Farm contractors and growers with steep, wet or small fields need to spray where a tractor can't go. They need a folding four-rotor spraying drone that one person sets up beside a pickup, fills from a canister and flies by remote control.

The buyer is a farm-equipment brand that sells online and through local dealers. The drone travels by parcel carrier and then on rough tracks, so nothing may shake loose. An owner must be able to exchange a broken arm with a posted spare. It is a mid-priced professional machine: cost matters, but a crash or a leak costs more.

It works in rain, dust and its own chemical mist. It must sense obstacles and the ground, and show the pilot the view ahead. It must tell how much liquid is left, and refuse to start with an arm not locked. Batteries are swapped by hand between flights. The tank lifts out for washing.

| Target or limit | Value |
|---|---|
| Yearly volume | 20,000 |
| Liquid carried | 20 L, 20 kg |
| Total spray rate | at least 10 L/min |
| Droplet size, set in flight | about 60 to 250 µm |
| Flight with full tank, battery reserve kept | at least 5 min |
| Mass with battery, tank empty | at most 40 kg |
| Span with rotors turning | at most 3.5 m either way |
| Folded, by hand and without tools | at most 1.2 x 1.05 x 0.7 m |
| Filling opening | at least 80 mm |

The designer's answer:

**What the rotors must lift**

1. The pieces add up to about 36 kg with the battery. Leads and hoses add about 1.8 kg, of which 10 m of supply lead at 110 g/m make 1.1 kg. So the drone weighs 38 kg empty, take-off is 58 kg and each rotor carries 58 x 9.81 / 4 = 142 N in hover. For gusts and climbing I size arms and frame for 230 N a rotor, 1.6 times hover.

2. Propellers are 1,372 mm across. Ideal hover power is 142^1.5 / √(2 x 1.225 x 1.48) = 890 W each, or 3.6 kW in all. At a little over half overall efficiency the pack gives 6.75 kW, 129 A at 52.2 V. The 13 Ah pack then lasts 6.05 min, or 4.84 min with a fifth kept back, just short of the target. A 14 Ah pack, 0.4 kg heavier, would give 131 A for 14 / 131 x 60 x 0.8 = 5.13 min. Propellers of 1,000 mm would need 1.37 times the power and leave 3.5 min, which misses the target by far.

3. Each motor drives its propeller directly: a 100 x 38 mm stator, 48 rpm/V, 9.2 N m rated and 18 N m peak. Hover at about 1,590 rpm needs 1,690 W x 0.85 / 167 rad/s = 8.6 N m; full thrust needs 14 N m. The full tank, 22.4 kg about 100 mm ahead of the rotors' middle, moves the balance 22.4 x 100 / 58 = 39 mm forward. The front motors, 712 mm ahead, then carry 1 + 39 / 712 = 1.055 times as much and need 9.1 N m. A stator 33 mm long, rated 8 N m, would be 14% overloaded; torque grows with length, so 38 mm gives 8 x 38 / 33 = 9.2 N m. The bell's crown is nearly flat to make room for it, and the propellers stay low, as the folded front blades barely clear the rear arms' latch pins. A gearbox would add wear and oil. Two 6003 bearings carry the 230 N, far below their static rating of about 3 kN.

**Arms that fold past each other**

4. The fold pins stand upright. With a level hinge, thrust would try to open the joint: 230 N x 0.763 m = 175 N m, or 3.5 kN on a hook 50 mm from the pin. With an upright pin that moment goes into two bushes 50 mm apart, 3.5 kN each over 10 x 7 mm, 50 MPa. The hook sees mainly motor torque, 18 N m / 50 mm = 360 N. The rear rotors also lean 4° toward the nose, which adds 230 N x sin 4° x 0.72 m / 50 mm = 230 N there.

5. The arms are longer than the 650 mm between front and rear pins, so folded pairs at one height would collide. I slope the frame 11° toward the nose, which sets the pins 650 x sin 11° = 124 mm apart in height. The front pins also lean back 4°, so those arms drop under the rear ones. Open, neighbouring propeller circles clear each other by about 40 mm in plan.

6. Arms are carbon tubes, 40 x 2 mm. At the root's mouth the stress is 230 N x 646 mm / 2,161 mm³ = 69 MPa. A 30 mm tube would bend 2.5 times as far.

7. A forged 7075 lever hooks each arm shut. Its nose rides over the catch pin as the arm opens, and a spring holds it there. A sensor in the hook sees the pin only when the hook is home; no rotor starts until all four report.

**A frame that holds the hinges true**

8. Four 60 x 30 x 2 mm box beams join four die-cast corners. A welded frame would soften beside its welds and pull the hinge bores out of line. Castings are milled and reamed after casting, then bonded and bolted to the beams. The worst cross-beam section is at the 20 mm lead holes in the rear beam's top: 230 N x 0.64 m / 3,590 mm³ = 41 MPa.

9. Two bent skid loops of 22 x 1.5 mm aluminium tube stand in cast sockets under the corners, with a brace between each pair of legs. On these loops alone, folding both front arms first with tank and battery out would tip the frame back. Counted from the skids' last contact with the ground, the rear arms, the folded front arms and the frame put the centre of mass (9.6 kg x 370 mm + 9.1 kg x 50 mm - 9.1 kg x 360 mm) / 27.8 kg = 26 mm behind it. Folding both rear arms first would put it about 55 mm ahead of the front contact. So a bar of 25 x 25 x 2 mm angle is bolted along each skid end and reaches about 140 mm further along the ground, within the folded length. That leaves at least 85 mm in hand. The legs themselves can't move back, since the folded front motors hang close behind them.

**Keeping chemicals in, and knowing how much is left**

10. The tank is blow-moulded HDPE. It stands on three 30 kg load cells, because a float misreads a tilted tank. A spring clip passes through each foot and its cell's pin. Full, with pumps, the tank weighs about 22.4 kg; three times that, upward, is 660 N, of which each rear foot takes about 35%, or 230 N, within the cell's 294 N. A strap to the frame would falsify the weight.

11. Each pump drives its impeller by magnets through a closed wall, so no shaft seal meets the chemical. At 6 L/min even 2 bar would take only 20 W; the motor offers 0.08 N m x 838 rad/s = 67 W. In the 8 mm hoses that flow runs at 2 m/s.

12. Spinning discs make the droplets, since a nozzle ties droplet size to flow. Each 68 mm disc hangs under a rear rotor, whose wash carries the spray down. At 5 L/min, 0.05 N m holds 0.05 / (0.083 x 0.034²) = 520 rad/s, about 5,000 rpm; the full 16,000 rpm is for low flow, as there the same torque carries only about 1.5 L/min a disc. Fine droplets therefore cost flow.

**Current, heat and mist**

13. Each speed controller hangs under its arm in the rotor's wash, so phase leads stay short. Its board is potted in silicone and cooled through a finned die-cast case. Four motors peak at 4 x 80 = 320 A; the blade battery socket bears 350 A.

14. The front arms' power leads run inside the side beams. The 18 mm sleeves in the corners let a 10.8 mm plug pass beside other leads, so an arm can be exchanged. Spray hoses loop round the rear hinges. Leads slide inside the tubes as arms fold.

15. Radars, stereo cameras, antennas, flow meter and flight modules are bought. The pilot camera's servo gives 0.1 N m, against at most 60 g x 9.81 x 44 mm = 0.026 N m.

16. Nobody can safely reach the battery's button between turning rotors, so the remote control has a stop key. The radio module sends its signal, with first priority on the bus, straight to the battery's management board, which opens the pack's switch without the flight controller's help. Pressed in flight the key drops the drone, so it must lie under a hinged guard; the remote control isn't in the model yet.

**Making 20,000 a year**

- Corners, arm roots, motor mounts, controller cases, motor bases and bells: die-cast A380, with draft, then machined where they fit.
- Beams and skid bars: sawn 6063-T6 profile, drilled in jigs. Skids and stalks: 6061 tube, bent as T4 and then aged to T6.
- Blades, arm rests and atomizer shells: moulded PA6-GF30. Pods and battery guides: PA6. Nose and tail covers: ASA.
- Liquid parts: HDPE, PP and acetal. Their inside threads are cut after moulding; the tank neck's thread is blown.
- Battery case and lid: flame-retardant PC-ABS.

**Order of assembly**

1. Join corners, cross beams and side beams; add rivet nuts, load cells, guides and arm rests.
2. Fit battery socket and power board.
3. Build each arm complete with motor, controller and pod, then pin it to its corner and plug it in.
4. Fit nose, tail and landing gear.
5. Screw pumps, flow meter and guard to the tank, lower it onto its cells and push in the clips.
6. Add propellers, then drop the battery in.

For washing, pull the three clips and undo the two hoses and one plug. To exchange an arm, open the covers, remove its fold and catch pins and unplug its leads and, at the rear, its hose.

**Check against the brief**

- 20,000 a year: the processes suit it; not costed yet, so a mid-range price is still to be shown.
- 20 kg: not shown yet. The thrust suffices, 4 x 230 = 920 N against 570 N of weight, but the front motors hover at 9.1 N m of their rated 9.2, too close for an estimated efficiency; their heat is to be tested. The tank's 20 L is to be confirmed by filling.
- 10 L/min: to be tested; the pumps are chosen for 12.
- Droplets of 60 to 250 µm: to be tested; the fine end only at low flow, about 3 L/min in all at full disc speed. The buyer must be asked whether that will do; if not, the disc motors need 0.16 N m.
- 5 min: not met, 4.84 by calculation at 38 kg empty. A 14 Ah pack would give 5.13, with almost nothing in hand: the efficiency is estimated, and the electronics draw over 1 A more. Then to be tested; if it falls short, pack and stators must grow together.
- 40 kg: met, about 38 kg with leads and hoses.
- 3.5 m span: met, 3.12 m wide and 2.78 m long.
- Folded size: met, about 1.00 x 0.92 x 0.61 m. The front blades, which lie splayed, set the width.
- Folding by hand without tools: met, each latch lets go at 33 N on its handle and the arms snap into their rests.
- 80 mm opening: met, 91 mm at the strainer's mouth.
- Obstacles, ground and the view ahead: radars, stereo cameras and pilot camera are fitted; what they detect is to be tried in flight.

Weak spots that stay open until tested or cured:

- Hover torque is close to the motor's rating, 9.1 of 9.2 N m at the front with a full tank. A burnt-out motor drops the drone, so the front motors' heat must be tested in a long hover at full load. If they run too hot, the stator must be wider, as the propellers can't rise to make room for a longer one.
- The 13 Ah pack falls short of 5 min with a full tank. It must grow to 14 Ah, which the model doesn't have yet; its added 0.4 kg brings the front motors to about 9.2 N m, all that they are rated for.
- Blade flutter in moist nylon needs a whirl test.
- Blown tank corners may come out far thinner than 2.5 mm; samples must be cut.
- The skid bars' reach rests on calculated masses. A tilt test with tank and battery out must confirm it, with either pair of arms folded first.
- There is no wired emergency stop, only the remote control and the battery's button. The stop key works only while the radio link holds, and must be tested with the flight controller halted. What the drone does when the link drops, on the ground and in the air, must be settled before release.
- Hard landings, parcel transport and the seals against rain, dust and mist need tests. Screws in metal threads carry a locking patch and most nuts lock, but a shaking test must show that nothing works loose on rough tracks.

design.py (build123d, millimetres) builds the pieces and their assembly, and ends with product, the parts list, where each made piece names the folder of its shop programs. Its other words: bodies: what moves as one, the first standing still; joins: how the copies of a body hold; joints: a tree, each at 0 in the pose drawn; stops: copies that meet at the end of a range; springs: their two ends; cables: drawn only; order: each copy with the way it comes from, and how far; show: about six seconds of the product at work; limbs: a latch, tab or flap that bends as part of its piece; carries: the load of its use; yearly: how many are made in a year; spec: the ratings, loads, sizes and flows of such a product; drives: what moves each axis; tools: tool points with their payload; balances: it walks, flies, swims or balances. Part 1 of 5:

FILE: design.py
"""Folding four-rotor spraying drone, 20 L. X forward, Y left, Z up."""

import functools
import math

from build123d import *


# ---- Frame. The deck is the plane of the beams; it slopes down toward the nose.
DECK_Z, DECK_SLOPE = 389, 11
BEAM_W, BEAM_H, BEAM_WALL, BEAM_Y = 30, 60, 2, 150
FRONT, REAR, LEFT, RIGHT = 1, -1, 1, -1
HINGE_X, HINGE_Y = {FRONT: 357, REAR: -293}, 205  # along and across the deck
CANT = {FRONT: -4, REAR: 0}  # the front pins lean back, so that those arms fold under the rear ones
ARM_ANGLE = {FRONT: 61.5, REAR: 54}  # from the length axis
ARM_LENGTH = {FRONT: 763, REAR: 720}  # fold pin to rotor
ROTOR_LEAN = {FRONT: 0, REAR: 4}  # about the arm, toward the nose
FOLDED_SPLAY = {FRONT: 3.2, REAR: 2.3}
BEAM_SETBACK, CROSS_SETBACK = 50, 17  # side beam's end and cross beam's middle, from the fold pin
CROSS_SLOPE = {FRONT: DECK_SLOPE, REAR: 0}
STUB_LENGTH, STUB_BOLTS = 44, ((12, 18), (29, -18))  # along the stub and above its middle
CROSS_LENGTH, STUB_FILLET, CROSS_BOLTS = 274.2, 3, [(y, z) for y in (122, 102) for z in (17, -17)]  # across and above the middle
FRAME_HOLE = 6.2  # the stubs are bedded in epoxy, and their M6 bolts are tightened once it has set
CLEVIS_GAP, CLEVIS_H = 57.2, 70
REST_X, REST_REACH, REST_SCREWS = {FRONT: 139, REAR: 189}, 47.05, (30, 48)  # along the folded arm, and out from the beam

# ---- Arm root and latch, about the fold pin, X along the arm
TUBE_D, TUBE_WALL, TUBE_SEAT = 40, 2, 40.1
PIN_D, BUSH_D, LATCH_PIN_D = 10, 12, 8
EAR_H, EAR_GAP, EYE_H = 50, 38, 55
SOCKET_D, SOCKET_START, TUBE_START, SOCKET_END = 47, 38, 42, 117
ROOT_SCREWS = (62, 96)
CATCH, LEVER_PIVOT, LEVER_SWING = (0, -50), (56, -47), 11.2
LATCH_NOSE, LATCH_KNEE = (-28, -34), (-18, -46.5)  # the hook's point lies inside the catch pin's path, so that the pin meets the ramp, which flattens at the knee
SPRING_X, SPRING_Y, SPRING_D, SPRING_WIRE, SPRING_LENGTH = 26, -22, 16, 2, 20  # 73 N as fitted: the handle starts at 16 N and lets go at 33 N

# ---- Arm tip, about the point where the rotor's axis meets the tube's
TUBE_END, MOUNT_MOUTH, MOUNT_TOP, MOUNT_FOOT = -8, -60, 26, -72
TUBE_SCREW_X, STALK_SCREW_Z = -51, -56
MOTOR_BOLTS = [(x, y) for x in (-22, 22) for y in (-31, 31)]
POD_SCREW_X, POD_POST = 35, 46
POD_WALL, POD_PROFILE = 2.2, [(0, -74), (32, -70, 14), (66, -38, 30), (69.5, -8, 3), (67.5, 21, 120), (59, 50)]  # radius, height, rounding; a crease runs round the waist
STATOR_D, STATOR_H, STATOR_Z, STATOR_BORE = 100, 38, 40, 44
BELL_D, BELL_LIP, BELL_RIM, BELL_SPIGOT, BELL_TOP = 110, 118, 84, 106, 92
SHAFT_D, BEARING_D, BEARING_W, BEARING_Z = 17, 35, 10, (38, 62)  # bearings 6003
HUB_BOLTS = [(x, y) for x in (-7, 7) for y in (-19, 19)]
HUB_EAR, HUB_TOP, CLAMP_T = 106, 119.6, 4  # between ear and top: blade, two nylon washers and two disc springs
DISC_SPRING = (20, 10.2, 0.5, 0.8)  # DIN 2093 C: outside, bore, sheet and fitted height; 1.15 free, so it presses with 225 N
PROP_D, BLADE_PIVOT, BLADE_ROOT_T, BLADE_ROOT_R, BLADE_SWING = 1372, 35, 10, 17, 96
ESC_X, ESC_LENGTH, ESC_W, ESC_DEPTH = -127, 130, 64, 45
ESC_SCREWS = [(x, y) for x in (-58.5, 58.5) for y in (-26.5, 26.5)]
ESC_BOARD, ESC_NOTCH, ESC_BOARD_Z, POTTING_Z = (118, 55), 6, -40, -33.5
ESC_BOARD_HOLES = [(x, y) for x in (-55, 55) for y in (-17, 17)]
ESC_INLET, BRIDGE_X, BRIDGE_Y = (-9, 7.5), (11, 28, 45), 2  # supply posts, and the three half bridges
ESC_PLUGS = {"bus": (-45, 7), "latch": (-44, -7), "lamp": (-53.5, -7), "spray": (-33, 0)}
CAPACITOR_D, CAPACITOR_SPOTS, SWITCH_Y = 12.5, [(-44.4 + 13.3 * k, y) for k in range(4) for y in (19.9, -19.9)], (14.6, -10.6)  # last the rows of high and low transistors
ESC_COILS, ESC_FUSE = [(-23, 9.9), (-54, 9.2)], (-33, -10)
LEAD_SLOT = (54, 26, 8, ESC_X - 33)  # length, width, rounding and middle: the leads leave the tube inside the controller's case
PLUG_H, PLUG_DEPTH = 21, 16  # a mated plug, JST JWPF (sealed) or AMASS XT30, stands so high above its board, and its lead ends so deep in it
STALK_D, STALK_TOP, STALK_KNEE, STALK_CRANK, STALK_SHIN, STALK_BEND = 28, -34, -152, 33, 76, 56
ATOMIZER_X, ATOMIZER_Z = -82, -270  # the disc's axis and the housing's underside
DISC_D, VALVE_X, FEED_X = 68, 22, 16
ANTENNA_TIP = -155

# ---- Blade: radius, leading edge, trailing edge, pitch angle, thickness, rise
BLADE_ROWS = [(69, BLADE_ROOT_R, -BLADE_ROOT_R, 0, 6.4, 0), (92, 19, -24, 9, 6.4, 0), (130, 26, -44, 16, 6.4, 2), (180, 30, -58, 16, 6.4, 6), (250, 30, -58, 13, 6.4, 10),
              (330, 28, -53, 11, 6.4, 15), (410, 25, -47, 9, 6.4, 20), (490, 21, -40, 8, 6.2, 25), (570, 16, -33, 7, 5.6, 30), (640, 8, -27, 6, 4.2, 35), (PROP_D / 2, -7, -21, 5, 2.4, 38)]
# Share of the chord: share of the thickness. A full nose and a thin tail are stiff in torsion and keep the weight near the lift, against flutter
BLADE_FORM = {0: 0, 0.06: 0.76, 0.16: 0.98, 0.3: 1, 0.5: 0.87, 0.75: 0.2, 1: 0}
BLADE_SHANK = dict(zip((row[0] for row in BLADE_ROWS), (1, 0.6, 0.1)))  # radius: how much is left of the root's full section, which blends into the aerofoil
BLADE_LAND, BLADE_DRAFT = 16, 2  # the root is flat under the washers, so far from the pivot, and slopes from there to the shank
BLADE_WEB, BLADE_WEB_END, BLADE_RUNOUT = 5.3, 29.5, 10  # between the root's pockets, which run out from there at that angle

# ---- Landing gear: the skid's centre line on the left side, from the rear knee to the front one
SKID_D, SKID_WALL, SKID_BEND = 22, 1.5, 44
SKID_LINE = [(-354, 215, 90), (-304, 226, 11), (-188, 226, 11), (-108, 216, 82), (147, 216, 82), (221, 226, 11), (332, 226, 11), (364, 213, 100)]
LEG_SEAT = {FRONT: (-16, -38), REAR: (12, -38)}  # under the corner, from its fold pin
LEG_SOCKET, LEG_START, LEG_END, LEG_BOLT = 44, 9, 9.2, 30  # down the leg from its seat
BRACE_D, BRACE_WALL, BRACE_FLAT, BRACE_OVER, BRACE_DOWN = 16, 1.5, 28, 12, {FRONT: 61, REAR: 63}
BAR_X, BAR_LENGTH, BAR_SIZE, BAR_WALL, BAR_BOLTS = {FRONT: 340, REAR: -314}, 216, 25, 2, (46, 94)  # the bars' middles, and their bolts from there

# ---- Tank and covers. A facet is its outward direction and a point on it; it is mirrored to the right side.
TANK_WALL, TANK_EDGE, COVER_WALL, PAN_Y = 2.5, 20, 2.5, 133
TANK_SEAT, TANK_FLOOR = 50, -52  # undersides of shoulder and belly, above the deck
OUTLET, OUTLET_DIP, OUTLET_REACH = (176, 0, -75), 41, 74  # on the sump, and on to the pumps' axis
UNION_D, UNION_PITCH, UNION_Z, UNION_DRAFT, SPIGOT_D, SPIGOT_END, HOSE_D = 34, 2, 34, 0.13, 25, 47, 12
PUMP_OUTLET_Z, PUMP_FACE, PUMP_END, PUMP_D, PUMP_EARS = 55, 64, 124, 50, 29.5  # from the middle of the tee
GUARD_RIM, GUARD_FLOOR = -65, -141
TANK_SHOULDER = [((0, 0.06, 1), (100, 0, 180)), ((-0.28, 0.06, 1), (0, 0, 176)), ((-1, 0.06, 0.9), (-92, 0, 138)), ((-1, 0.06, 0), (-122, 0, 100)),
                 ((-0.4, 0.03, -1), (-5, 0, 48)), ((0, 0, -1), (0, 0, TANK_SEAT)), ((0.28, 0.06, 1), (195, 0, 178)), ((1, 0.06, 0.8), (285, 0, 146)),
                 ((1, 0.04, 0), (304, 0, 0)), ((0, 1, 0), (0, 172, 0)), ((0, 1, 0.75), (0, 172, 118)), ((1, 1, 0), (298, 140, 0)), ((-0.6, 1, 0), (-60, 172, 0))]
TANK_BELLY = [((0, 0, 1), (0, 0, 110)), ((1, 0.04, 0), (262, 0, 0)), ((1, 0.04, -0.6), (262, 0, -30)), ((0, 0, -1), (0, 0, TANK_FLOOR)), ((-1, 0.04, -0.3), (-42, 0, TANK_FLOOR)), ((0, 1, 0), (0, 126, 0))]
TANK_SUMP = [((0, 0, 1), (0, 0, 10)), ((1, 0.04, -0.6), (252, 0, -38)), ((1, 0, 0), (250, 0, 0)), ((0.28, 0.1, -1), (240, 0, -92)), 
             ((-1, 0, -math.tan(math.radians(OUTLET_DIP))), OUTLET), ((0, 1, -0.4), (0, 100, TANK_FLOOR))]
NECK_X, NECK_D, NECK_TOP, CAP_D = 94, 101, 594, 119
NECK_PITCH, NECK_FLANK, NECK_START, NECK_THREAD, NECK_PLAY = 7, 15, 20, 2.5, 0.5  # last the thread's height, and the radial play for the blown neck
NOSE_SEAM, NOSE_FLOOR = 52, -32.5
NOSE_UPPER = [((1, 0, 0.05), (512, 0, NOSE_SEAM)), ((1, 0.9, 0.07), (512, 108, NOSE_SEAM)), ((0.16, 1, 0.08), (490, PAN_Y, NOSE_SEAM)), ((0.11, 0, 1), (345, 0, 126)),
              ((0.1, 0.5, 1), (345, 78, 126)), ((0.8, 0, 1), (510, 0, 97)), ((-1, 0, 0.05), (311, 0, NOSE_SEAM)), ((0, 0, -1), (0, 0, 0))]
NOSE_BROW = [((1, 0, 0.1), (510, 0, 84)), ((0.04, 0, 1), (500, 0, 108)), ((0.3, 1, 0.7), (508, 32, 108)), ((-1, 0, 0), (470, 0, 0)), ((0.3, 0, -1), (510, 0, 80))]
NOSE_LOWER = [((1, 0, -0.05), (512, 0, NOSE_SEAM)), ((1, 0.9, -0.07), (512, 108, NOSE_SEAM)), ((0, 1, -0.04), (490, PAN_Y, NOSE_SEAM)), ((1, 0, -0.7), (510, 0, 22)),
              ((0, 0, -1), (0, 0, NOSE_FLOOR)), ((-1, 0, 0), (280, 0, 0)), ((0, 0, 1), (0, 0, 90))]
TAIL_SEAM, TAIL_TOP = 482, 513
TAIL_FLOOR = DECK_Z - HINGE_X[REAR] * math.sin(math.radians(DECK_SLOPE)) - BEAM_H / 2 - COVER_WALL
TAIL_UPPER = [((1, 0, 0.05), (-212, 0, TAIL_SEAM)), ((0, 1, 0.2), (0, 152, TAIL_SEAM)), ((0, 0, 1), (0, 0, TAIL_TOP)), ((-0.3, 0, 1), (-300, 0, TAIL_TOP)),
              ((-1, 0, 0.05), (-372, 0, TAIL_SEAM)), ((-1, 0.9, 0.07), (-372, 96, TAIL_SEAM)), ((0, 0, -1), (0, 0, 440))]
TAIL_LOWER = [((1, 0, 0), (-200, 0, 0)), ((0, 1, -0.04), (0, PAN_Y, TAIL_SEAM)), ((0, 0, 1), (0, 0, 520)), ((-1, 0, -0.05), (-372, 0, TAIL_SEAM)),
              ((-1, 0.9, -0.07), (-372, 96, TAIL_SEAM)), ((-0.6, 0, -1), (-370, 0, 446)), ((0, 0, -1), (0, 0, TAIL_FLOOR))]
RADAR_X, RADAR_D, RADAR_SEAM, RADAR_TOP = 458, 78, 445, 534
GNSS_X, GNSS_Y = -246, 114
BATTERY_X, BATTERY_L, BATTERY_W, BATTERY_FLOOR, BATTERY_SEAM, BATTERY_TOP = -160, 92, 244, 278, 478, 514

DECK = Pos(0, 0, DECK_Z) * Rot(0, DECK_SLOPE, 0)
ARMS = [(FRONT, LEFT), (FRONT, RIGHT), (REAR, LEFT), (REAR, RIGHT)]
ROTOR_ANGLE = [76, 32, 158, 100]
HERE, FLIP, CUT = Location(), Rot(180, 0, 0), Mode.SUBTRACT
UP, DOWN = (0, 0, 1), (0, 0, -1)
ALONG_X = Plane.YZ.location  # a sketch (y, z), extruded along X
ALONG_Y = Plane.XZ.location  # a sketch (x, z), extruded along -Y


# ======== Sketches and features that many pieces use

def at(x=0, y=0, z=0, out=UP):
    """A place whose Z points along out."""
    return Plane((x, y, z), z_dir=out).location


def spot(place, x=0, y=0, z=0):
    return (place * Pos(x, y, z)).position


def way(place, x=0, y=0, z=1):
    return (spot(place, x, y, z) - place.position).normalized()


def ring_of(count, radius, z=0, start=0):
    return [Rot(0, 0, start + 360 * k / count) * Pos(radius, 0, z) for k in range(count)]


def outline(points):
    """A sketch on XY through corners (x, y) or (x, y, radius)."""
    corners, turns = [Vector(p[0], p[1]) for p in points], []
    for k, p in enumerate(points):
        c = corners[k]
        a, b = (corners[k - 1] - c).normalized(), (corners[(k + 1) % len(points)] - c).normalized()
        radius, half = p[2] if len(p) > 2 else 0, math.radians(a.get_angle(b)) / 2
        turns.append((c + a * (radius / math.tan(half)), c + (a + b).normalized() * (radius / math.sin(half) - radius), c + b * (radius / math.tan(half))) if radius else (c,))
    edges = []
    for this, after in zip(turns, turns[1:] + turns[:1]):
        if len(this) == 3:
            edges.append(Edge.make_three_point_arc(*this))
        if (after[0] - this[-1]).length > 1e-6:
            edges.append(Edge.make_line(this[-1], after[0]))
    return Face(Wire(edges))


def oblong(length, width, radius=0, x=0, y=0):
    return [(x + i * length / 2, y + j * width / 2, radius) for i, j in ((-1, -1), (1, -1), (1, 1), (-1, 1))]


def hexagon(flats):
    return [(p.position.X, p.position.Y) for p in ring_of(6, flats / math.sqrt(3))]


def prism(points, z0, z1, draft=0):
    """The outline at z0, extruded to z1; it narrows by the draft on the way."""
    sketch = Pos(0, 0, z0) * outline(points)
    if sketch.normal_at().Z * (z1 - z0) < 0:
        sketch = Pos(0, 0, z0) * outline(points[::-1])
    return Solid.extrude_taper(sketch, (0, 0, z1 - z0), draft) if draft else Solid.extrude(sketch, (0, 0, z1 - z0))


def block(x0, x1, y0, y1, z0, z1):
    return prism([(x0, y0), (x1, y0), (x1, y1), (x0, y1)], z0, z1)


def turned(profile):
    """The outline (radius, z), revolved about Z."""
    return Solid.revolve(Plane.XZ * outline(profile), 360, Axis.Z)


def peg(d, z0, z1, draft=0):
    """A round of diameter d at z0 that narrows by the draft toward z1."""
    return turned([(0, z0), (d / 2, z0), (d / 2 - abs(z1 - z0) * math.tan(math.radians(draft)), z1), (0, z1)])


def sleeve(outside, bore, z0, z1):
    return turned([(bore / 2, z0), (outside / 2, z0), (outside / 2, z1), (bore / 2, z1)])


def waisted(points, half, draft):
    """The outline at z = 0, drafted both ways."""
    return prism(points, 0, half, draft).fuse(prism(points, 0, -half, draft))


def within(line, wall):
    """The open line (x, y, radius), moved to its left by wall."""
    steps = [Vector(b[0] - a[0], b[1] - a[1]).normalized() for a, b in zip(line, line[1:])]
    moved = []
    for point, a, b in zip(line, steps[:1] + steps, steps + steps[-1:]):
        shift = Vector(-a.Y - b.Y, a.X + b.X) * (wall / (1 + a.dot(b)))
        moved.append((point[0] and point[0] + shift.X, point[1] + shift.Y, point[2] - wall if len(point) > 2 else 0))
    return moved


def pattern(shape, places, mode=Mode.ADD):
    """Adds or cuts a copy of the shape at each place."""
    add([place * shape for place in places], mode=mode)


def faceted(facets, radius, inset=0):
    """A body bounded by the facets and their mirror images, with every edge rounded; inset gives the room inside a wall."""
    body = Solid.make_box(2000, 2000, 2000, Plane((-1000, -1000, -1000)))
    for (i, j, k), (x, y, z) in facets:
        for side in (LEFT, RIGHT) if j else (LEFT,):
            out = Vector(i, side * j, k).normalized()
            body = body.split(Plane(Vector(x, side * y, z) - out * radius, z_dir=out), Keep.BOTTOM)
    return body.offset_3d(None, radius - inset, kind=Kind.ARC)


PITCH = {2.5: 0.45, 3: 0.5, 4: 0.7, 5: 0.8, 6: 1, 8: 1.25, 10: 1.5}


def drilled(places, d, depth, **words):
    """Holes that go down the Z of each place; words: tap_depth for a thread of size d, ream=True for a fit."""
    return [dict(place=place, d=d, depth=depth, **words) for place in places]


def drill(holes):
    tools = []
    for hole in holes:
        d, depth, thread = hole["d"], hole["depth"], hole.get("tap_depth")
        core = (d - PITCH[d]) / 2 if thread else d / 2
        steps = [(d / 2, -thread), (core, -thread)] if thread else []
        tools.append(hole["place"] * turned([(0, 0.5), (d / 2, 0.5), *steps, (core, -depth), (0, -depth)]))
    add(tools, mode=CUT)


def mirrored(shape):
    with BuildPart() as other:
        add(shape)
        mirror(about=Plane.XZ, mode=Mode.REPLACE)
    return other.part


# ======== Where the axes lie

def corner_place(end, side):
    return Pos(spot(DECK, HINGE_X[end], side * HINGE_Y)) * Rot(0, CANT[end], 0)


def heading(end, side):
    return side * (90 - end * (90 - ARM_ANGLE[end]))


def arm_place(end, side):
    return corner_place(end, side) * Rot(0, 0, heading(end, side))


ARM = [arm_place(*arm) for arm in ARMS]
ROOT = [place if end == side else place * FLIP for place, (end, side) in zip(ARM, ARMS)]  # the latch lies on the side away from the fold
TIP = [place * Pos(ARM_LENGTH[end], 0, 0) * Rot(side * ROTOR_LEAN[end], 0, 0) for place, (end, side) in zip(ARM, ARMS)]
ROTOR = [place * Rot(0, 0, angle - heading(*arm)) for place, angle, arm in zip(TIP, ROTOR_ANGLE, ARMS)]
BLADE_Z = HUB_EAR + 1 + BLADE_ROOT_T / 2
BLADE = [place * pivot for place in ROTOR for pivot in ring_of(2, BLADE_PIVOT, BLADE_Z)]
ATOMIZER = [place * Pos(ATOMIZER_X, 0, ATOMIZER_Z) for place in TIP[2:]]


# ======== Arm root and latch

ROOT_EARS = [(-17, 16.5, 15), (-17, -16, 12), (4, -34, 8), (4, -58.62, 4), (SOCKET_START, -59), (68, -58.74, 11), (72, -26, 14), (106, -10, 6), (106, 10, 6), (SOCKET_START, 18)]
ROOT_SCREW_PLACES = [turn * Pos(x, 0, EAR_H / 2) for turn in (HERE, FLIP) for x in ROOT_SCREWS]
ROOT_HOLES = (drilled([at(z=EYE_H / 2)], BUSH_D, EYE_H + 3, ream=True) + drilled([at(*LEVER_PIVOT, EAR_H / 2)], LATCH_PIN_D, EAR_H + 3, ream=True)
              + drilled(ROOT_SCREW_PLACES, 5, 11, tap_depth=8))
SPRING_SEAT = SPRING_D + 0.5


def cast_tube_bore(mouth, floor):
    """The cored hole from which a tube's seat is bored."""
    return ALONG_X * peg(TUBE_SEAT - 0.6, mouth, floor + math.copysign(0.5, mouth - floor), 0.6)


@functools.cache
def arm_root_casting():
    gap = [(-30, EAR_GAP / 2 + 1.2), (SOCKET_START, EAR_GAP / 2), (120, EAR_GAP / 2 + 1.4)]
    with BuildPart() as root:
        add(prism(ROOT_EARS, -EAR_H / 2, EAR_H / 2))
        add(ALONG_Y * prism(gap + [(x, -z) for x, z in gap[::-1]], -30, 70), mode=CUT)
        add(prism([(4, -23.4), (SOCKET_START, -24), (SOCKET_START, -17.2), (4, -17.8)], -22, 22))  # web
        add([ALONG_X * peg(SOCKET_D + 1.6, SOCKET_START, SOCKET_END, 0.8), prism(ROOT_EARS, -22, 22) & ALONG_X * prism(oblong(35, 46), SOCKET_START, SOCKET_END, 0.8)])
        pattern(peg(22, EAR_H / 2, EYE_H / 2, 10), (HERE, FLIP))
        for pocket in ([(10, -52, 2), (42, -53, 2), (42, -33, 2), (10, -33, 2)], [(16, -28, 2), (62, -28, 2), (62, -12, 2), (16, -12, 2)], [(16, -7, 2), (50, -7, 2), (50, 11, 2), (16, 12, 2)]):
            pattern(prism(pocket, EAR_H / 2, EAR_H / 2 - 1.5, 10), (HERE,), CUT)
            pattern(prism(pocket, -EAR_H / 2, 1.5 - EAR_H / 2, 10), (HERE,), CUT)
        add([cast_tube_bore(SOCKET_END, TUBE_START), ALONG_X * peg(34, TUBE_START + 1, SOCKET_START, 3)], mode=CUT)
    return root.part


def make_arm_root():
    with BuildPart() as root:
        add(arm_root_casting())
        add(ALONG_X * turned([(0, TUBE_START), (TUBE_SEAT / 2, TUBE_START), (TUBE_SEAT / 2, SOCKET_END - 0.6), (TUBE_SEAT / 2 + 0.6, SOCKET_END), (0, SOCKET_END)]), mode=CUT)
        add(at(SPRING_X, SPRING_Y, 0, (0, -1, 0)) * peg(SPRING_SEAT, 0, 4), mode=CUT)
        drill(ROOT_HOLES)
    return root.part


LATCH_LINE = (Vector(CATCH) - Vector(LEVER_PIVOT)).normalized()
LATCH_TIP, LATCH_SET = Plane(Vector(CATCH) + LATCH_LINE * LATCH_PIN_D / 2, z_dir=LATCH_LINE).location, 0.5  # the set screw stands this far out of the hook
LATCH_SENSOR, SENSOR_D, SENSOR_LENGTH = Pos(*CATCH) * Rot(0, 0, 110) * ALONG_X * Pos(0, 0, LATCH_PIN_D / 2 + 1), 4, 12  # it sees the catch pin only when the hook is home
LEVER_HOLES = drilled([LATCH_TIP * Pos(0, 0, 15)], 5, 18.5, tap_depth=16.5) + drilled([LATCH_SENSOR * Pos(0, 0, SENSOR_LENGTH + 1)], SENSOR_D + 0.1, SENSOR_LENGTH + 4)
LEVER_HOLES += drilled([at(*LEVER_PIVOT, 18.9)], LATCH_PIN_D + 0.03, 42, ream=True) + drilled([at(SPRING_X, SPRING_Y - SPRING_LENGTH + 3, 0, (0, 1, 0))], SPRING_SEAT, 3)


@functools.cache
def latch_lever_forging():
    """Its nose rides over the catch pin as the arm opens. A set screw in the hook takes up play and wear; it points at the pivot, so the load can't lift the hook."""
    hook = [(*LATCH_NOSE, 2), (*LATCH_KNEE, 20), (-8, -55.5, 2), (-LATCH_PIN_D / 2 - LATCH_SET, -55.5, 1.5), (-LATCH_PIN_D / 2 - LATCH_SET, -46, 3), (8, -46, 6), (20, -52, 20), (56, -54), (56, -40),
            (15, -40, 2), (10, -34, 3)]
    handle = [(56, -51), (92, -48, 30), (124, -40, 30), (168, -40, 20), (193, -25, 2), (190, -20.5, 2), (166, -34.5, 16), (123, -34.5, 36), (91, -41, 24), (56, -43)]  # its tip dips to the tube, so that stalks ride over it
    with BuildPart() as lever:
        add([waisted(hook, 8, 3), waisted(handle, 11, 3), waisted(oblong(SPRING_D + 6, 8, 2, SPRING_X, SPRING_Y - SPRING_LENGTH - 1), 11, 3)])
        pattern(peg(20, 0, 18.9, 3), [Pos(*LEVER_PIVOT) * turn for turn in (HERE, FLIP)])
    return lever.part


def make_latch_lever():
    with BuildPart() as lever:
        add(latch_lever_forging())
        drill(LEVER_HOLES)
    return lever.part


def make_latch_spring():
    with BuildPart() as spring:
        add(sleeve(SPRING_D, SPRING_D - 2 * SPRING_WIRE, 0, SPRING_LENGTH))
    return spring.part


def make_latch_sensor():
    with BuildPart() as sensor:
        add(peg(SENSOR_D, 0, SENSOR_LENGTH))
    return sensor.part


def make_arm_tube(end, side):
    """Roll-wrapped carbon tube, bought cut and drilled."""
    tip = Pos(ARM_LENGTH[end], 0, 0) * Rot(side * ROTOR_LEAN[end], 0, 0)
    with BuildPart() as tube:
        add(ALONG_X * sleeve(TUBE_D, TUBE_D - 2 * TUBE_WALL, TUBE_START, ARM_LENGTH[end] + TUBE_END))
        drill(drilled(ROOT_SCREW_PLACES + [tip * place for place in TUBE_SCREW_PLACES + [Pos(ESC_X, 0, 25)]], 5.2, 12))
        add(tip * prism(oblong(*LEAD_SLOT), -10, -22), mode=CUT)
    return tube.part


# ======== Motor mount and pod

TUBE_SCREW_PLACES = [at(TUBE_SCREW_X, side * 25, 0, (0, side, 0)) for side in (LEFT, RIGHT)]
STALK_SCREW_PLACES = [at(0, side * 20, STALK_SCREW_Z, (0, side, 0)) for side in (LEFT, RIGHT)]
POD_POSTS = [at(x, side * POD_POST, 0, (0, side, 0)) for side in (LEFT, RIGHT) for x in (-POD_SCREW_X, POD_SCREW_X)]
MOTOR_SCREW_PLACES = [at(x, y, MOUNT_TOP - 5, DOWN) for x, y in MOTOR_BOLTS]
MOTOR_SPIGOT, STALK_SEAT = 38, STALK_D + 0.15
MOUNT_HOLES = drilled(TUBE_SCREW_PLACES + STALK_SCREW_PLACES, 5, 12, tap_depth=9) + drilled(POD_POSTS, 4, 12, tap_depth=10)
PLATFORM = [(side * x, side * y, r) for side in (LEFT, RIGHT) for x, y, r in [(32, 0, 0), (30, 39, 7), (13, 39, 3), (10, 27, 3), (-10, 27, 3), (-13, 39, 3), (-30, 39, 7)]]


@functools.cache
def motor_mount_casting():
    with BuildPart() as mount:
        add(prism(PLATFORM, MOUNT_TOP - 7, MOUNT_TOP))
        add(ALONG_X * prism([(-40, 20.6), (0, 19.8), (40, 20.6), (40, 10), (-40, 10)], -40, 40), mode=CUT)  # draft under the platform
        add([ALONG_X * peg(46, MOUNT_MOUTH, 42), peg(34, 0, MOUNT_FOOT)])
        for x in (-13.5, 13.5):  # gussets
            add(prism([(x - 2.2, 0), (x - 1.5, -38), (x + 1.5, -38), (x + 2.2, 0), (x + 1.5, 38), (x - 1.5, 38)], -10, 22) & ALONG_X * prism([(-20, -8), (20, -8), (35, 22), (-35, 22)], -20, 20))
        pattern(peg(9.6, -28, 0, 1.2), POD_POSTS)
        pattern(peg(12, -8, 0, 3), TUBE_SCREW_PLACES + STALK_SCREW_PLACES)
        add(peg(MOTOR_SPIGOT - 0.1, MOUNT_TOP, MOUNT_TOP + 2, 3))
        add(peg(MOTOR_SPIGOT - 6, MOUNT_TOP + 2, MOUNT_TOP - 3.3, 5), mode=CUT)
        add([cast_tube_bore(MOUNT_MOUTH, TUBE_END), ALONG_X * peg(38, 42, TUBE_END - 1, 1.2)], mode=CUT)
        add([peg(STALK_SEAT - 0.6, MOUNT_FOOT, STALK_TOP - 0.5, 0.6), peg(25, STALK_TOP - 0.5, -8, 1.5)], mode=CUT)
    return mount.part


def make_motor_mount():
    with BuildPart() as mount:
        add(motor_mount_casting())
        add(ALONG_X * turned([(0, TUBE_END), (TUBE_SEAT / 2, TUBE_END), (TUBE_SEAT / 2, MOUNT_MOUTH + 0.6), (TUBE_SEAT / 2 + 0.6, MOUNT_MOUTH), (0, MOUNT_MOUTH)]), mode=CUT)
        add(turned([(0, STALK_TOP), (STALK_SEAT / 2, STALK_TOP), (STALK_SEAT / 2, MOUNT_FOOT + 0.6), (STALK_SEAT / 2 + 0.6, MOUNT_FOOT), (0, MOUNT_FOOT)]), mode=CUT)
        pattern(peg(11, 0, 2), MOTOR_SCREW_PLACES, CUT)  # spot faces
        drill(MOUNT_HOLES + drilled(MOTOR_SCREW_PLACES, 6.6, 6))
    return mount.part


@functools.cache
def pod_body(wall=0):
    """The pod's outside, or the room within a wall; its neck covers the end of the controller."""
    profile = within(POD_PROFILE, wall)
    (r0, z0, _), (r1, z1, _) = profile[-2:]
    top = [(r1 + (r1 - r0) / 4, z1 + (z1 - z0) / 4), (0, z1 + 10)] if wall else [(r1, z1), (0, z1 + 6)]
    neck = within([(0, -ESC_DEPTH - 11.5), (37, -ESC_DEPTH - 10, 8), (37, 27.5, 16), (0, 29)], wall)
    collar = ALONG_X * prism(neck + [(-y, z, r) for y, z, r in neck[2:0:-1]], -82, -20)
    if not wall:
        collar &= prism([(-79, 0), (-73, -40), (0, -40), (0, 40), (-73, 40)], -60, 40)
    return Rot(0, 0, -90) * turned(profile[:-1] + top) + collar


def make_pod_shell_left():
    with BuildPart() as shell:
        add(pod_body())
        add(pod_body(POD_WALL), mode=CUT)
        add([place * peg(14.2, 20, 0, 2) & pod_body(POD_WALL / 2) for place in POD_POSTS[:2]])
        pattern(peg(9.4, 18, POD_WALL, 2), POD_POSTS[:2], CUT)
        drill(drilled([place * Pos(0, 0, POD_WALL) for place in POD_POSTS[:2]], 4.5, 4))
        add(peg(35, -60, -80), mode=CUT)
        add([ALONG_Y * prism(oblong(5, 13, 2, x, -46), -68, -46, 1.5) for x in (-18, -9, 0, 9, 18)], mode=CUT)  # air for the motor
        split(bisect_by=Plane.XZ, keep=Keep.BOTTOM)
    return shell.part


def make_pod_shell_right():
    return mirrored(make_pod_shell_left())


# ======== Motor: outrunner, 100 x 38 stator, 48 rpm/V, direct drive

BASE_D, BASE_FLANGE, TOWER_TOP, CLIP_GROOVE = 100, 31, 76, (37, 1.6)  # groove for a circlip DIN 472 35 x 1.5
BEARING_TOP = BEARING_Z[1] + BEARING_W
BASE_HOLES = drilled([at(x, y, MOUNT_TOP, DOWN) for x, y in MOTOR_BOLTS], 6, 14, tap_depth=12)


def motor_base_with(profile):
    with BuildPart() as base:
        add(turned(profile))
        pattern(peg(13, BASE_FLANGE - 1, 35.5, 3), [Pos(*p) for p in MOTOR_BOLTS])
        pattern(prism([(28, -9, 3), (45, -13, 4), (45, 13, 4), (28, 9, 3)], BASE_FLANGE, MOUNT_TOP - 1, 3), ring_of(4, 0), CUT)  # air and phase leads
    return base.part


def make_motor_base():
    seat, tower, groove = BEARING_D / 2, STATOR_BORE / 2 - 0.02, CLIP_GROOVE[0] / 2
    with BuildPart() as base:
        add(motor_base_with([(MOTOR_SPIGOT / 2, MOUNT_TOP), (BASE_D / 2, MOUNT_TOP), (BASE_D / 2, BASE_FLANGE), (24.5, BASE_FLANGE), (24, STATOR_Z), (tower, STATOR_Z),
                             (tower, TOWER_TOP - 0.5), (tower - 0.5, TOWER_TOP), (seat + 0.5, TOWER_TOP), (seat, TOWER_TOP - 0.5), (seat, BEARING_TOP + CLIP_GROOVE[1]),
                             (groove, BEARING_TOP + CLIP_GROOVE[1]), (groove, BEARING_TOP), (seat, BEARING_TOP), (seat, BEARING_Z[0]), (15, BEARING_Z[0]), (15, 34), (MOTOR_SPIGOT / 2, 34)]))
        drill(BASE_HOLES)
    return base.part


SPACER_LENGTH, OUTER_SPACER, INNER_SPACER = BEARING_Z[1] - BEARING_Z[0] - BEARING_W, (BEARING_D - 0.2, 30), (22, 17.4)  # outside and bore


def make_outer_spacer():
    return make_ring(*OUTER_SPACER, SPACER_LENGTH)


def make_inner_spacer():
    return make_ring(*INNER_SPACER, SPACER_LENGTH)


def make_stator():
    with BuildPart() as stator:
        add(sleeve(STATOR_D, STATOR_BORE, STATOR_Z, STATOR_Z + STATOR_H))
        pattern(block(47.8, 51, -1, 1, STATOR_Z, STATOR_Z + STATOR_H), ring_of(36, 0, start=5), CUT)
        pattern(block(35, 47.5, -2.7, 2.7, STATOR_Z - 3.5, STATOR_Z + STATOR_H + 3.5), ring_of(36, 0))  # coils
    return stator.part


def make_magnet_ring():
    with BuildPart() as ring:
        add(sleeve(BELL_D, BELL_SPIGOT, STATOR_Z - 2, BELL_RIM))
        pattern(block(STATOR_D / 2 + 0.5, 53.5, -3.1, 3.1, STATOR_Z, STATOR_Z + STATOR_H), ring_of(42, 0))
    return ring.part


BELL_HOLES = drilled([at(x, y, BELL_TOP) for x, y in HUB_BOLTS], 5, 14, tap_depth=11.5)
BELL_INSIDE, BELL_CROWN = [(11.4, 78), (12.2, 79), (12.6, 87), (28, 87), (29, 85.8), (50, 85.5)], [(BELL_LIP / 2 - 0.3, 89.2, 1.5), (29, 89.5), (28, BELL_TOP)]


def bell_with(profile):
    with BuildPart() as bell:
        add(turned(profile))
        pattern(prism(oblong(24, 9.6, 4.5, 0, 19.3), 88, 84, 4), ring_of(2, 0))  # pads for the hub screws
        pattern(prism([(34, -7, 3), (46, -11, 3), (46, 11, 3), (34, 7, 3)], 90, 79, 3), ring_of(8, 0, start=22.5), CUT)  # cooling air leaves here
    return bell.part


def make_motor_bell():
    bore, spigot = SHAFT_D / 2, BELL_SPIGOT / 2 - 0.02
    with BuildPart() as bell:
        add(bell_with([(bore, BEARING_TOP), (11, BEARING_TOP), *BELL_INSIDE, (50.3, 80), (spigot - 0.4, 80), (spigot, 80.4), (spigot, BELL_RIM), (BELL_LIP / 2, BELL_RIM), *BELL_CROWN, (bore, BELL_TOP)]))
        drill(BELL_HOLES)
    return bell.part


SHAFT_HEAD, SHAFT_TOP, SHAFT_SHOULDER, SHAFT_END, SHAFT_THREAD, SHAFT_RELIEF = 22, 96, 38.6, 24, 10, (7.7, 2.5)
SHAFT_PRESS, SHAFT_SLIP = SHAFT_D + 0.04, SHAFT_D - 0.01


def make_motor_shaft():
    thread, neck, head = SHAFT_THREAD / 2, SHAFT_SHOULDER - SHAFT_RELIEF[1], SHAFT_HEAD / 2 - 0.02
    with BuildPart() as shaft:
        add(turned([(0, SHAFT_END), (thread - 1, SHAFT_END), (thread, SHAFT_END + 1), (thread, neck), (SHAFT_RELIEF[0] / 2, neck), (SHAFT_RELIEF[0] / 2, SHAFT_SHOULDER),
                    (SHAFT_SLIP / 2 - 0.5, SHAFT_SHOULDER), (SHAFT_SLIP / 2, SHAFT_SHOULDER + 0.5), (SHAFT_SLIP / 2, BEARING_TOP + 0.5), (SHAFT_PRESS / 2, BEARING_TOP + 1.5),
                    (SHAFT_PRESS / 2, BELL_TOP), (head, BELL_TOP), (head, SHAFT_TOP), (0, SHAFT_TOP)]))
    return shaft.part


# ======== Propeller

HUB_OUTLINE = [(-53, -14, 14), (0, -31, 40), (53, -14, 14), (53, 14, 14), (0, 31, 40), (-53, 14, 14)]
HUB_BRIDGE, BLADE_SHOULDER = 30, 20  # shoulder screw ISO 7379 10 x 20
BLADE_SEAT = BLADE_SHOULDER - CLAMP_T - HUB_TOP + HUB_EAR  # it stands this deep in the hub


def rotor_hub_forging(stock):
    with BuildPart() as hub:
        add(prism(HUB_OUTLINE, BELL_TOP, HUB_TOP + stock, 4))
        pattern(ALONG_Y * prism([(HUB_BRIDGE / 2 + 2, HUB_EAR + stock, 2.5), (60, HUB_EAR + stock), (60, HUB_TOP + 2), (HUB_BRIDGE / 2 + 1, HUB_TOP + 2)], -40, 40), ring_of(2, 0), CUT)
    return hub.part


def make_rotor_hub():
    with BuildPart() as hub:
        add(rotor_hub_forging(0))
        pattern(block(HUB_BRIDGE / 2, 60, -40, 40, HUB_EAR, HUB_TOP), ring_of(2, 0), CUT)
        drill(drilled([at(z=HUB_TOP)], SHAFT_HEAD, HUB_TOP - BELL_TOP) + drilled([at(x, y, HUB_TOP) for x, y in HUB_BOLTS], 5.5, HUB_TOP - BELL_TOP))
        drill(drilled(ring_of(2, BLADE_PIVOT, HUB_EAR), PIN_D, BLADE_SEAT) + drilled(ring_of(2, BLADE_PIVOT, HUB_EAR), 8, HUB_EAR - BELL_TOP))
    return hub.part


def make_blade_clamp():
    with BuildPart() as clamp:
        add(prism(HUB_OUTLINE, 0, CLAMP_T))
        drill(drilled([at(x, y, CLAMP_T) for x, y in HUB_BOLTS], 5.5, CLAMP_T) + drilled(ring_of(2, BLADE_PIVOT, CLAMP_T), PIN_D + 0.1, CLAMP_T) + drilled([at(z=CLAMP_T)], 16, CLAMP_T))
    return clamp.part


def blade_line(row, side):
    """Points from leading to trailing edge on the upper face (1), the camber line (0) or the lower face (-1)."""
    radius, lead, trail, pitch, thick, rise = row
    points, full = [], BLADE_SHANK.get(radius, 0)
    for s, share in BLADE_FORM.items():
        camber = 0.16 * (1 - full) * (lead - trail) * s * (1 - s) if pitch else 0
        half = 0.5 + (thick / 2 - 0.5) * (full + (1 - full) * share)
        y = lead + (trail - lead) * s + abs(side) * (2 * s - 1) * half * math.tan(math.radians(BLADE_DRAFT))
        points.append(Vector(radius - BLADE_PIVOT, y, rise + y * math.tan(math.radians(pitch)) + camber + side * half))
    return points


def blade_curve(row, side):
    return Edge.make_spline(blade_line(row, side), parameters=[0, 0.08, 0.18, 0.31, 0.5, 0.75, 1])


def blade_section(row):
    upper, lower, (lead, *_, trail) = blade_curve(row, 1), blade_curve(row, -1), blade_line(row, 0)
    return Wire([upper, Edge.make_line(upper @ 1, trail), Edge.make_line(trail, lower @ 1), lower, Edge.make_line(lower @ 0, lead), Edge.make_line(lead, upper @ 0)])


@functools.cache
def make_blade_ccw():
    r, half, floor = BLADE_ROOT_R, BLADE_ROOT_T / 2, BLADE_WEB / 2
    shank, neck = BLADE_ROWS[0][0] - BLADE_PIVOT, BLADE_ROWS[0][4] / 2
    top = [(-r - 1, half), (BLADE_LAND, half), (shank, neck)]
    runout = [(-r, floor), (BLADE_WEB_END, floor, 20), (BLADE_WEB_END + half / math.tan(math.radians(BLADE_RUNOUT)), floor + half), (-r, floor + half)]
    ribs = [peg(19, 1, half + 1, BLADE_DRAFT), *(prism(oblong(*rib), 1, half + 1, BLADE_DRAFT) for rib in ((80, 3), (2.6, 40), (2.6, 40, 0, 14)))]
    pockets = prism([(3 - r, 3 - r, r - 4), (shank + 1, 3 - r), (shank + 1, r - 3), (3 - r, r - 3, r - 4)], half, 2, BLADE_DRAFT)  # they keep the root's walls even
    pockets = (pockets & ALONG_Y * prism(runout, -r, r)) - ribs
    with BuildPart() as blade:
        add(waisted([(-r, -r, r - 1), (shank + 1, -r), (shank + 1, r), (-r, r, r - 1)], half, BLADE_DRAFT))
        add(ALONG_Y * prism(top + [(x, -z) for x, z in top[::-1]], -r - 1, r + 1), mode=Mode.INTERSECT)
        add(Solid.make_loft([blade_section(row) for row in BLADE_ROWS]))
        drill(drilled([at(z=half)], PIN_D + 0.2, BLADE_ROOT_T))
        pattern(pockets, (HERE, FLIP), CUT)
    return blade.part


def make_blade_cw():
    return mirrored(make_blade_ccw())


# ======== Speed controller

ESC = [place * Pos(ESC_X, 0, 0) for place in TIP]
LAMP_SEAT = Pos(-ESC_LENGTH / 2, 0, 0) * Rot(0, -91.5, 0) * Pos(-32, 0, 0)  # on the case's inboard wall
LAMP_SCREWS, LAMP_HOLE = [Pos(2, y, 0) for y in (-16, 16)], LAMP_SEAT * Pos(4.5, 6)  # the lamp's plug passes this hole
PHASE_Y, PHASE_Z, BOARD_T, POWER_T, POLES = -14, -26.5, 1.6, 2.4, (1, -1)
CASE_GROMMET, PHASE_HOLE = (12, 8.5, 14, 2.5), Pos(ESC_LENGTH / 2, 0, 0) * Rot(0, 91.5, 0) * Pos(-PHASE_Z, PHASE_Y)  # hole, bore, flange, panel
ESC_FLOOR, POST_D, POST_H, POST_HOLE = 2.5 - ESC_DEPTH, 10, 7.5, 5.3
LUG_T, LUG_LENGTH, LUG_BEND, LUG_WASHER = 1.1, 10, 60, (9.2, 5.1, 1.2)  # ring terminals DIN 46234 and spring washers DIN 127, M5
POST_TOP = ESC_BOARD_Z + BOARD_T + POST_H
INLET_POSTS = [Pos(ESC_INLET[0], pole * ESC_INLET[1], POST_TOP) * Rot(0, 0, 180) for pole in POLES]
PHASE_POSTS = [Pos(x - 5, BRIDGE_Y, POST_TOP) * Rot(0, 0, -42) for x in BRIDGE_X]
ESC_DRAINS = [at(x, side * ESC_W / 2, POTTING_Z + 1.5, (0, side, 0)) for x in (-30, 30) for side in (LEFT, RIGHT)]  # level with the potting's top
ESC_HOLES = (drilled([Pos(*p) for p in ESC_SCREWS], 4, 13, tap_depth=10) + drilled([Pos(*p, ESC_BOARD_Z) for p in ESC_BOARD_HOLES], 3, 8, tap_depth=6)
             + drilled([LAMP_SEAT * place for place in LAMP_SCREWS], 3, 7, tap_depth=5.5) + drilled([LAMP_HOLE], 11, 6) + drilled([PHASE_HOLE], CASE_GROMMET[0], 7) + drilled(ESC_DRAINS, 3, 6))


def controller_room():
    """Between the corner posts and round the board's bosses; the inboard wall is thicker, for the lamp's screws."""
    posts = [prism(oblong(13, 13, 4.5, x + math.copysign(2, x), y + math.copysign(2, y)), ESC_FLOOR, 0, 1) for x, y in ESC_SCREWS]
    bosses = [Pos(*p) * peg(7, ESC_FLOOR, ESC_BOARD_Z, 3) for p in ESC_BOARD_HOLES]
    return prism(oblong(ESC_LENGTH - 6.2, ESC_W - 5, 4.5, 0.6), 0, ESC_FLOOR, 1.5) - (posts + bosses)


@functools.cache
def controller_case_casting():
    with BuildPart() as case:
        add(prism(oblong(ESC_LENGTH, ESC_W, 7), 0, -ESC_DEPTH, 1.5))
        add(controller_room(), mode=CUT)
        add([prism(oblong(100, 2.6, 1, 0, y), -ESC_DEPTH, -ESC_DEPTH - 6, 3) for y in range(-24, 25, 6)])  # fins
        pattern(peg(7, -ESC_DEPTH, -ESC_DEPTH - 6, 3), [Pos(*p) for p in ESC_BOARD_HOLES])
        add(ALONG_X * peg(TUBE_D, -70, 70), mode=CUT)
    return case.part


def make_controller_case():
    with BuildPart() as case:
        add(controller_case_casting())
        drill(ESC_HOLES)
    return case.part


ESC_SLIT, ESC_FLANGE = 0.4, 3.6  # the screws draw the slit shut on the tube


def make_controller_cover():
    with BuildPart() as cover:
        add(prism(oblong(ESC_LENGTH, ESC_W, 7), ESC_SLIT, ESC_FLANGE, 2))
        add(prism(oblong(107, 58, 12), ESC_FLANGE, 24, 18))
        add(ALONG_X * peg(TUBE_D + 5, -70, 70) & prism(oblong(ESC_LENGTH - 1, ESC_W), ESC_SLIT, 30, 2))
        add([prism(oblong(104, 55, 10.5), ESC_SLIT, 21.5, 18), ALONG_X * peg(TUBE_D, -70, 70)], mode=CUT)
        add(turned([(1.3, 22), (2.6, 22), (2.5, 17.5), (1.4, 17.5)]))  # stands in a hole of the tube
        drill(drilled([Pos(*p, ESC_FLANGE) for p in ESC_SCREWS], 4.5, 4))
    return cover.part


def bare_board(corners, thickness, holes):
    with BuildPart() as board:
        add(prism(corners, 0, thickness))
        drill([hole for d, spots in holes.items() for hole in drilled([Pos(*p, thickness) for p in spots], d, thickness)])
    return board.part


def notched(length, width, notch):
    x, y = length / 2, width / 2
    end = [(x - notch, -y), (x - notch, notch - y, 1), (x, notch - y), (x, y - notch), (x - notch, y - notch, 1), (x - notch, y)]
    return end + [(-p[0], -p[1], *p[2:]) for p in end]


ESC_OUTLINE, POST_SPOTS = notched(*ESC_BOARD, ESC_NOTCH), [(post.position.X, post.position.Y) for post in INLET_POSTS + PHASE_POSTS]


def make_controller_board():
    return bare_board(ESC_OUTLINE, BOARD_T, {3.2: ESC_BOARD_HOLES, POST_HOLE: POST_SPOTS})


def make_terminal_post():
    with BuildPart() as post:
        add([peg(POST_D, 0, -POST_H), peg(POST_HOLE - 0.1, -POST_H, 0.1 - POST_H - BOARD_T)])
        drill(drilled([HERE], 5, POST_H - 1))
    return post.part


def lug_barrel(bend):
    return (Pos(9, 0, 0.6) if bend else Pos(6.5, 0, 2)) * Rot(0, 90 - bend, 0)


def make_ring_terminal(lead_d, bend):
    """Its barrel lies in an adhesive-lined shrink sleeve."""
    with BuildPart() as lug:
        add([peg(POST_D, 0, LUG_T), block(0, 11, -2.6, 2.6, 0, LUG_T), lug_barrel(bend) * peg(lead_d + 2, 0, LUG_LENGTH)])
        drill(drilled([at(z=LUG_T)], 5.3, LUG_T))
    return lug.part


def make_terminal_boot(bore, low, high, neck=0):
    """A silicone cap that is stretched by 3 % over a terminal and its screw; the lug's neck leaves through a notch."""
    with BuildPart() as boot:
        add(turned([(0, high), (0.97 * bore / 2, high), (0.97 * bore / 2, low), (bore / 2 + 1.2, low), (bore / 2 + 1.2, high + 1.2, 1.5), (0, high + 1.2)]))
        if neck:
            add(block(0, bore, -neck / 2, neck / 2, low, high), mode=CUT)
    return boot.part


PAD_OUTLINE = oblong(50, 54, 2, 26)  # under the bridges and all their vias


def make_thermal_pad():
    """Drawn 3 thick; the board's screws squeeze it to 2.5."""
    with BuildPart() as pad:
        add(prism(PAD_OUTLINE, ESC_BOARD_Z - 3, ESC_BOARD_Z))
    return pad.part

def make_potting():
    """It buries the board and its parts; only the posts, the capacitors' cans and the sealed sockets stand out. Small parts leave no hollow in it."""
    top = ESC_BOARD_Z + BOARD_T
    with BuildPart() as potting:
        add(controller_room())
        split(bisect_by=Plane.XY.offset(POTTING_Z), keep=Keep.BOTTOM)
        add([prism(ESC_OUTLINE, ESC_BOARD_Z, top), prism(PAD_OUTLINE, ESC_FLOOR, ESC_BOARD_Z)], mode=CUT)
        add([*(Pos(*p) * peg(POST_D, top, 0) for p in POST_SPOTS), *(Pos(*p) * peg(5.5, top, top + 3) for p in ESC_BOARD_HOLES)], mode=CUT)
        pattern(peg(CAPACITOR_D, top, 0), [Pos(*p) for p in CAPACITOR_SPOTS], CUT)
        for size, height, spots in (((10, 10.5), 2.4, [(x, y) for x in BRIDGE_X for y in SWITCH_Y]), ((6.1, 6.1), 4, ESC_COILS), ((6.2, 2.8), 2.7, [ESC_FUSE])):
            pattern(prism(oblong(*size), top, top + height), [Pos(*p) for p in spots], CUT)
        add([Pos(*p) * prism(oblong(*size), top, 0) for p, size in zip(ESC_PLUGS.values(), ((8.4, 11), (8.4, 9), (7, 8.1), (9.8, 12.8)))], mode=CUT)
    return potting.part


def make_arm_lamp():
    with BuildPart() as lamp:
        add(prism(oblong(22, 44, 4), 0, 4))
        add(prism(oblong(17, 24, 6), 4, 13, 12))
        drill(drilled([place * Pos(0, 0, 4) for place in LAMP_SCREWS], 3.4, 4))
    return lamp.part


def make_rod_antenna():
    with BuildPart() as antenna:
        add(turned([(0, STALK_TOP), (STALK_D / 2, STALK_TOP), (STALK_D / 2, MOUNT_FOOT - 1), (6.5, MOUNT_FOOT - 5), (5.5, ANTENNA_TIP, 4), (0, ANTENNA_TIP)]))
        drill(drilled(STALK_SCREW_PLACES, 5.2, 10))
    return antenna.part


# ======== Atomizer, about the disc's axis at the housing's underside

SHIN = Pos(0, 0, STALK_KNEE) * Rot(0, 180 + STALK_CRANK, 0)  # Z runs down the stalk's cranked part
STALK_PEG = 60
SLEEVE = Pos(-ATOMIZER_X, 0, -ATOMIZER_Z) * SHIN
ATOMIZER_FACETS = [((0, 1, 0), (0, 20, 0)), ((1, 0.5, 0), (42, 6, 0)), ((-1, 0.5, 0), (-20, 6, 0)), ((0, 0.05, -1), (0, 0, 0)), ((0, 0.1, 1), (0, 0, 74))]
ATOMIZER_LUGS = [Pos(-24.6, 0, 38) * Rot(0, 180, 0), Pos(46.6, 0, 22), SLEEVE * Pos(-20, 0, 50) * Rot(0, 180, 0), SLEEVE * Pos(20, 0, 50)]  # X points away from the wall
SPIN_MOTOR_D, SPIN_MOTOR_FLAT, VALVE_D, DISC_Z, DISC_RIBS = 24, 11, 16, -13, -8.5


def bent_tube(corners, d, wall, radius):
    path = Wire.make_polygon(corners, close=False)
    with BuildPart() as tube:
        with BuildLine() as line:
            FilletPolyline(*corners, radius=radius)
        with BuildSketch(Plane(path @ 0, z_dir=path % 0)):
            Circle(d / 2)
            Circle(d / 2 - wall, mode=CUT)
        sweep(path=line.wire())
    return tube.part


STALK_LINE = [Vector(0, 0, STALK_TOP), SHIN.position, spot(SHIN, z=STALK_SHIN)]
STALK_HOLES = drilled([at(0, STALK_D / 2, STALK_SCREW_Z, (0, 1, 0)), SHIN * at(0, STALK_D / 2, STALK_PEG, (0, 1, 0))], 5.2, STALK_D + 2)


def make_stalk():
    with BuildPart() as stalk:
        add(bent_tube(STALK_LINE, STALK_D, 1.5, STALK_BEND))
        drill(STALK_HOLES)
    return stalk.part


def atomizer_shell(lug_height, hole):
    """The half on the left of the seam."""
    with BuildPart() as shell:
        add([faceted(ATOMIZER_FACETS, 13), SLEEVE * Rot(0, 0, -90) * turned([(0, 41.5), (STALK_D / 2 + 2.3, 42), (STALK_D / 2 + 2.3, 84), (0, 84.5)])])
        pattern(ALONG_Y * prism(oblong(15, 9, 4, -3), 0, -lug_height, 2), ATOMIZER_LUGS)
        add(faceted(ATOMIZER_FACETS, 13, 2.2), mode=CUT)
        for z in (16, 27):  # ribs that grip motor and valve; the lowest lies in their grooves
            add(ALONG_X * prism([(-1, z - 0.7), (21, z - 1), (21, z + 1), (-1, z + 0.7)], -30, 50) & faceted(ATOMIZER_FACETS, 13, 1))
        add([SLEEVE * Rot(0, 0, -90) * turned([(0, 40), (STALK_D / 2, 40), (STALK_D / 2, 82), (0, 82.5)]), SLEEVE * peg(HOSE_D + 1, 80, 86), peg(14, -1, 8), Pos(FEED_X, 0) * peg(5.2, -1, 8)], mode=CUT)
        add([peg(SPIN_MOTOR_D - 2, 8, 20), d_shaft(SPIN_MOTOR_D, SPIN_MOTOR_FLAT, 20, 50), Pos(VALVE_X, 0) * peg(VALVE_D - 2, 8, 20), Pos(VALVE_X, 0) * peg(VALVE_D, 20, 38)], mode=CUT)
        add([ALONG_Y * prism(oblong(20, 3.6, 1.7, 3, z), -21, -12, 1.5) for z in range(33, 58, 6)], mode=CUT)  # the rotor's wash cools the motor through these
        add(SLEEVE * at(0, STALK_D / 2 + 1, STALK_PEG, (0, -1, 0)) * peg(5, 0, 3.5, 2))
        drill(drilled([lug * at(0, lug_height, 0, (0, 1, 0)) for lug in ATOMIZER_LUGS], hole, lug_height))
        split(bisect_by=Plane.XZ, keep=Keep.BOTTOM)
    return shell.part


def make_atomizer_shell_left():
    return atomizer_shell(7, 2.3)


def make_atomizer_shell_right():
    return mirrored(atomizer_shell(3, 3.2))


def d_shaft(d, flat, z0, z1):
    return peg(d, z0, z1) & block(-d, flat, -d, d, z0, z1)


def make_lower_disc():
    with BuildPart() as disc:
        add(prism([(p.position.X, p.position.Y) for pair in zip(ring_of(36, DISC_D / 2), ring_of(36, DISC_D / 2 - 1.5, start=5)) for p in pair], DISC_Z, DISC_Z + 2))  # toothed rim
        add(peg(11, DISC_Z + 2, DISC_Z + 8, 3))
        pattern(block(21, 31.5, -0.7, 0.7, DISC_Z + 2, DISC_RIBS), ring_of(18, 0))
        pattern(peg(2.4, DISC_Z + 2, DISC_RIBS + 1.6, 1), ring_of(3, 27, start=10))
        add(d_shaft(5.1, 2.05, DISC_Z, DISC_Z + 8), mode=CUT)
    return disc.part


def make_upper_disc():
    with BuildPart() as disc:
        add(turned([(20, DISC_RIBS), (DISC_D / 2 - 2, DISC_RIBS), (DISC_D / 2 - 2.1, DISC_RIBS + 1.8), (22, DISC_RIBS + 1.8), (21.7, -2), (20.2, -2)]))
        drill(drilled(ring_of(3, 27, DISC_RIBS + 1.8, 10), 2.5, 2))
    return disc.part


def make_atomizer_motor():
    with BuildPart() as motor:
        add(turned([(4.05, 0), (6.9, 0), (6.9, 8), (SPIN_MOTOR_D / 2, 8), (SPIN_MOTOR_D / 2, 46, 1), (0, 46), (0, 42), (4.05, 42)]))
        add([sleeve(SPIN_MOTOR_D + 7, SPIN_MOTOR_D - 2, z, z + 1) for z in range(29, 45, 3)])  # fins
        add([sleeve(SPIN_MOTOR_D + 1, SPIN_MOTOR_D - 2, 15.05, 16.95), block(SPIN_MOTOR_FLAT, 20, -20, 20, 0, 50)], mode=CUT)
    return motor.part


def make_atomizer_shaft():
    with BuildPart() as shaft:
        add([peg(8, DISC_Z + 8, 41.9), d_shaft(5, 2, DISC_Z + 0.2, DISC_Z + 8), peg(4, DISC_Z - 6, DISC_Z + 0.2)])
    return shaft.part


def make_drip_valve():
    with BuildPart() as valve:
        add([Pos(VALVE_X, 0) * peg(VALVE_D, 8, 38), Pos(FEED_X, 0) * peg(5, -6, 9), SLEEVE * turned([(0, 80), (3.7, 80), (4.4, 82.5), (4, 82.5), (4, 102), (0, 102)])])
        add([Pos(FEED_X, 0) * peg(3.6, -6, 7), Pos(VALVE_X, 0) * sleeve(VALVE_D + 1, VALVE_D - 2, 15.05, 16.95)], mode=CUT)
    return valve.part


# ======== Centre frame

SIDE_LENGTH = HINGE_X[FRONT] - HINGE_X[REAR] - 2 * BEAM_SETBACK
SIDE_MIDDLE = (HINGE_X[FRONT] + HINGE_X[REAR]) / 2
CORNER_BACK, CROSS_BEAM_LENGTH = CROSS_LENGTH / 2 - HINGE_Y, CROSS_LENGTH - 2 * STUB_FILLET  # the cross beam ends a fillet short of the corner's back


def side_beam_place(side):
    return DECK * Pos(SIDE_MIDDLE, side * BEAM_Y, 0)


def cross_place(end):
    return Pos(spot(DECK, HINGE_X[end])) * Rot(0, CROSS_SLOPE[end], 0) * Pos(-end * CROSS_SETBACK, 0, 0)


def stub_bolts(end, side):
    return [DECK * at(HINGE_X[end] - end * (BEAM_SETBACK + x), side * (BEAM_Y + BEAM_W / 2), z, (0, side, 0)) for x, z in STUB_BOLTS]


def cross_bolts(end, side):
    return [cross_place(end) * at(end * BEAM_W / 2, side * y, z, (end, 0, 0)) for y, z in CROSS_BOLTS]


def seen_from(origin, places):
    return [origin.inverse() * place for place in places]
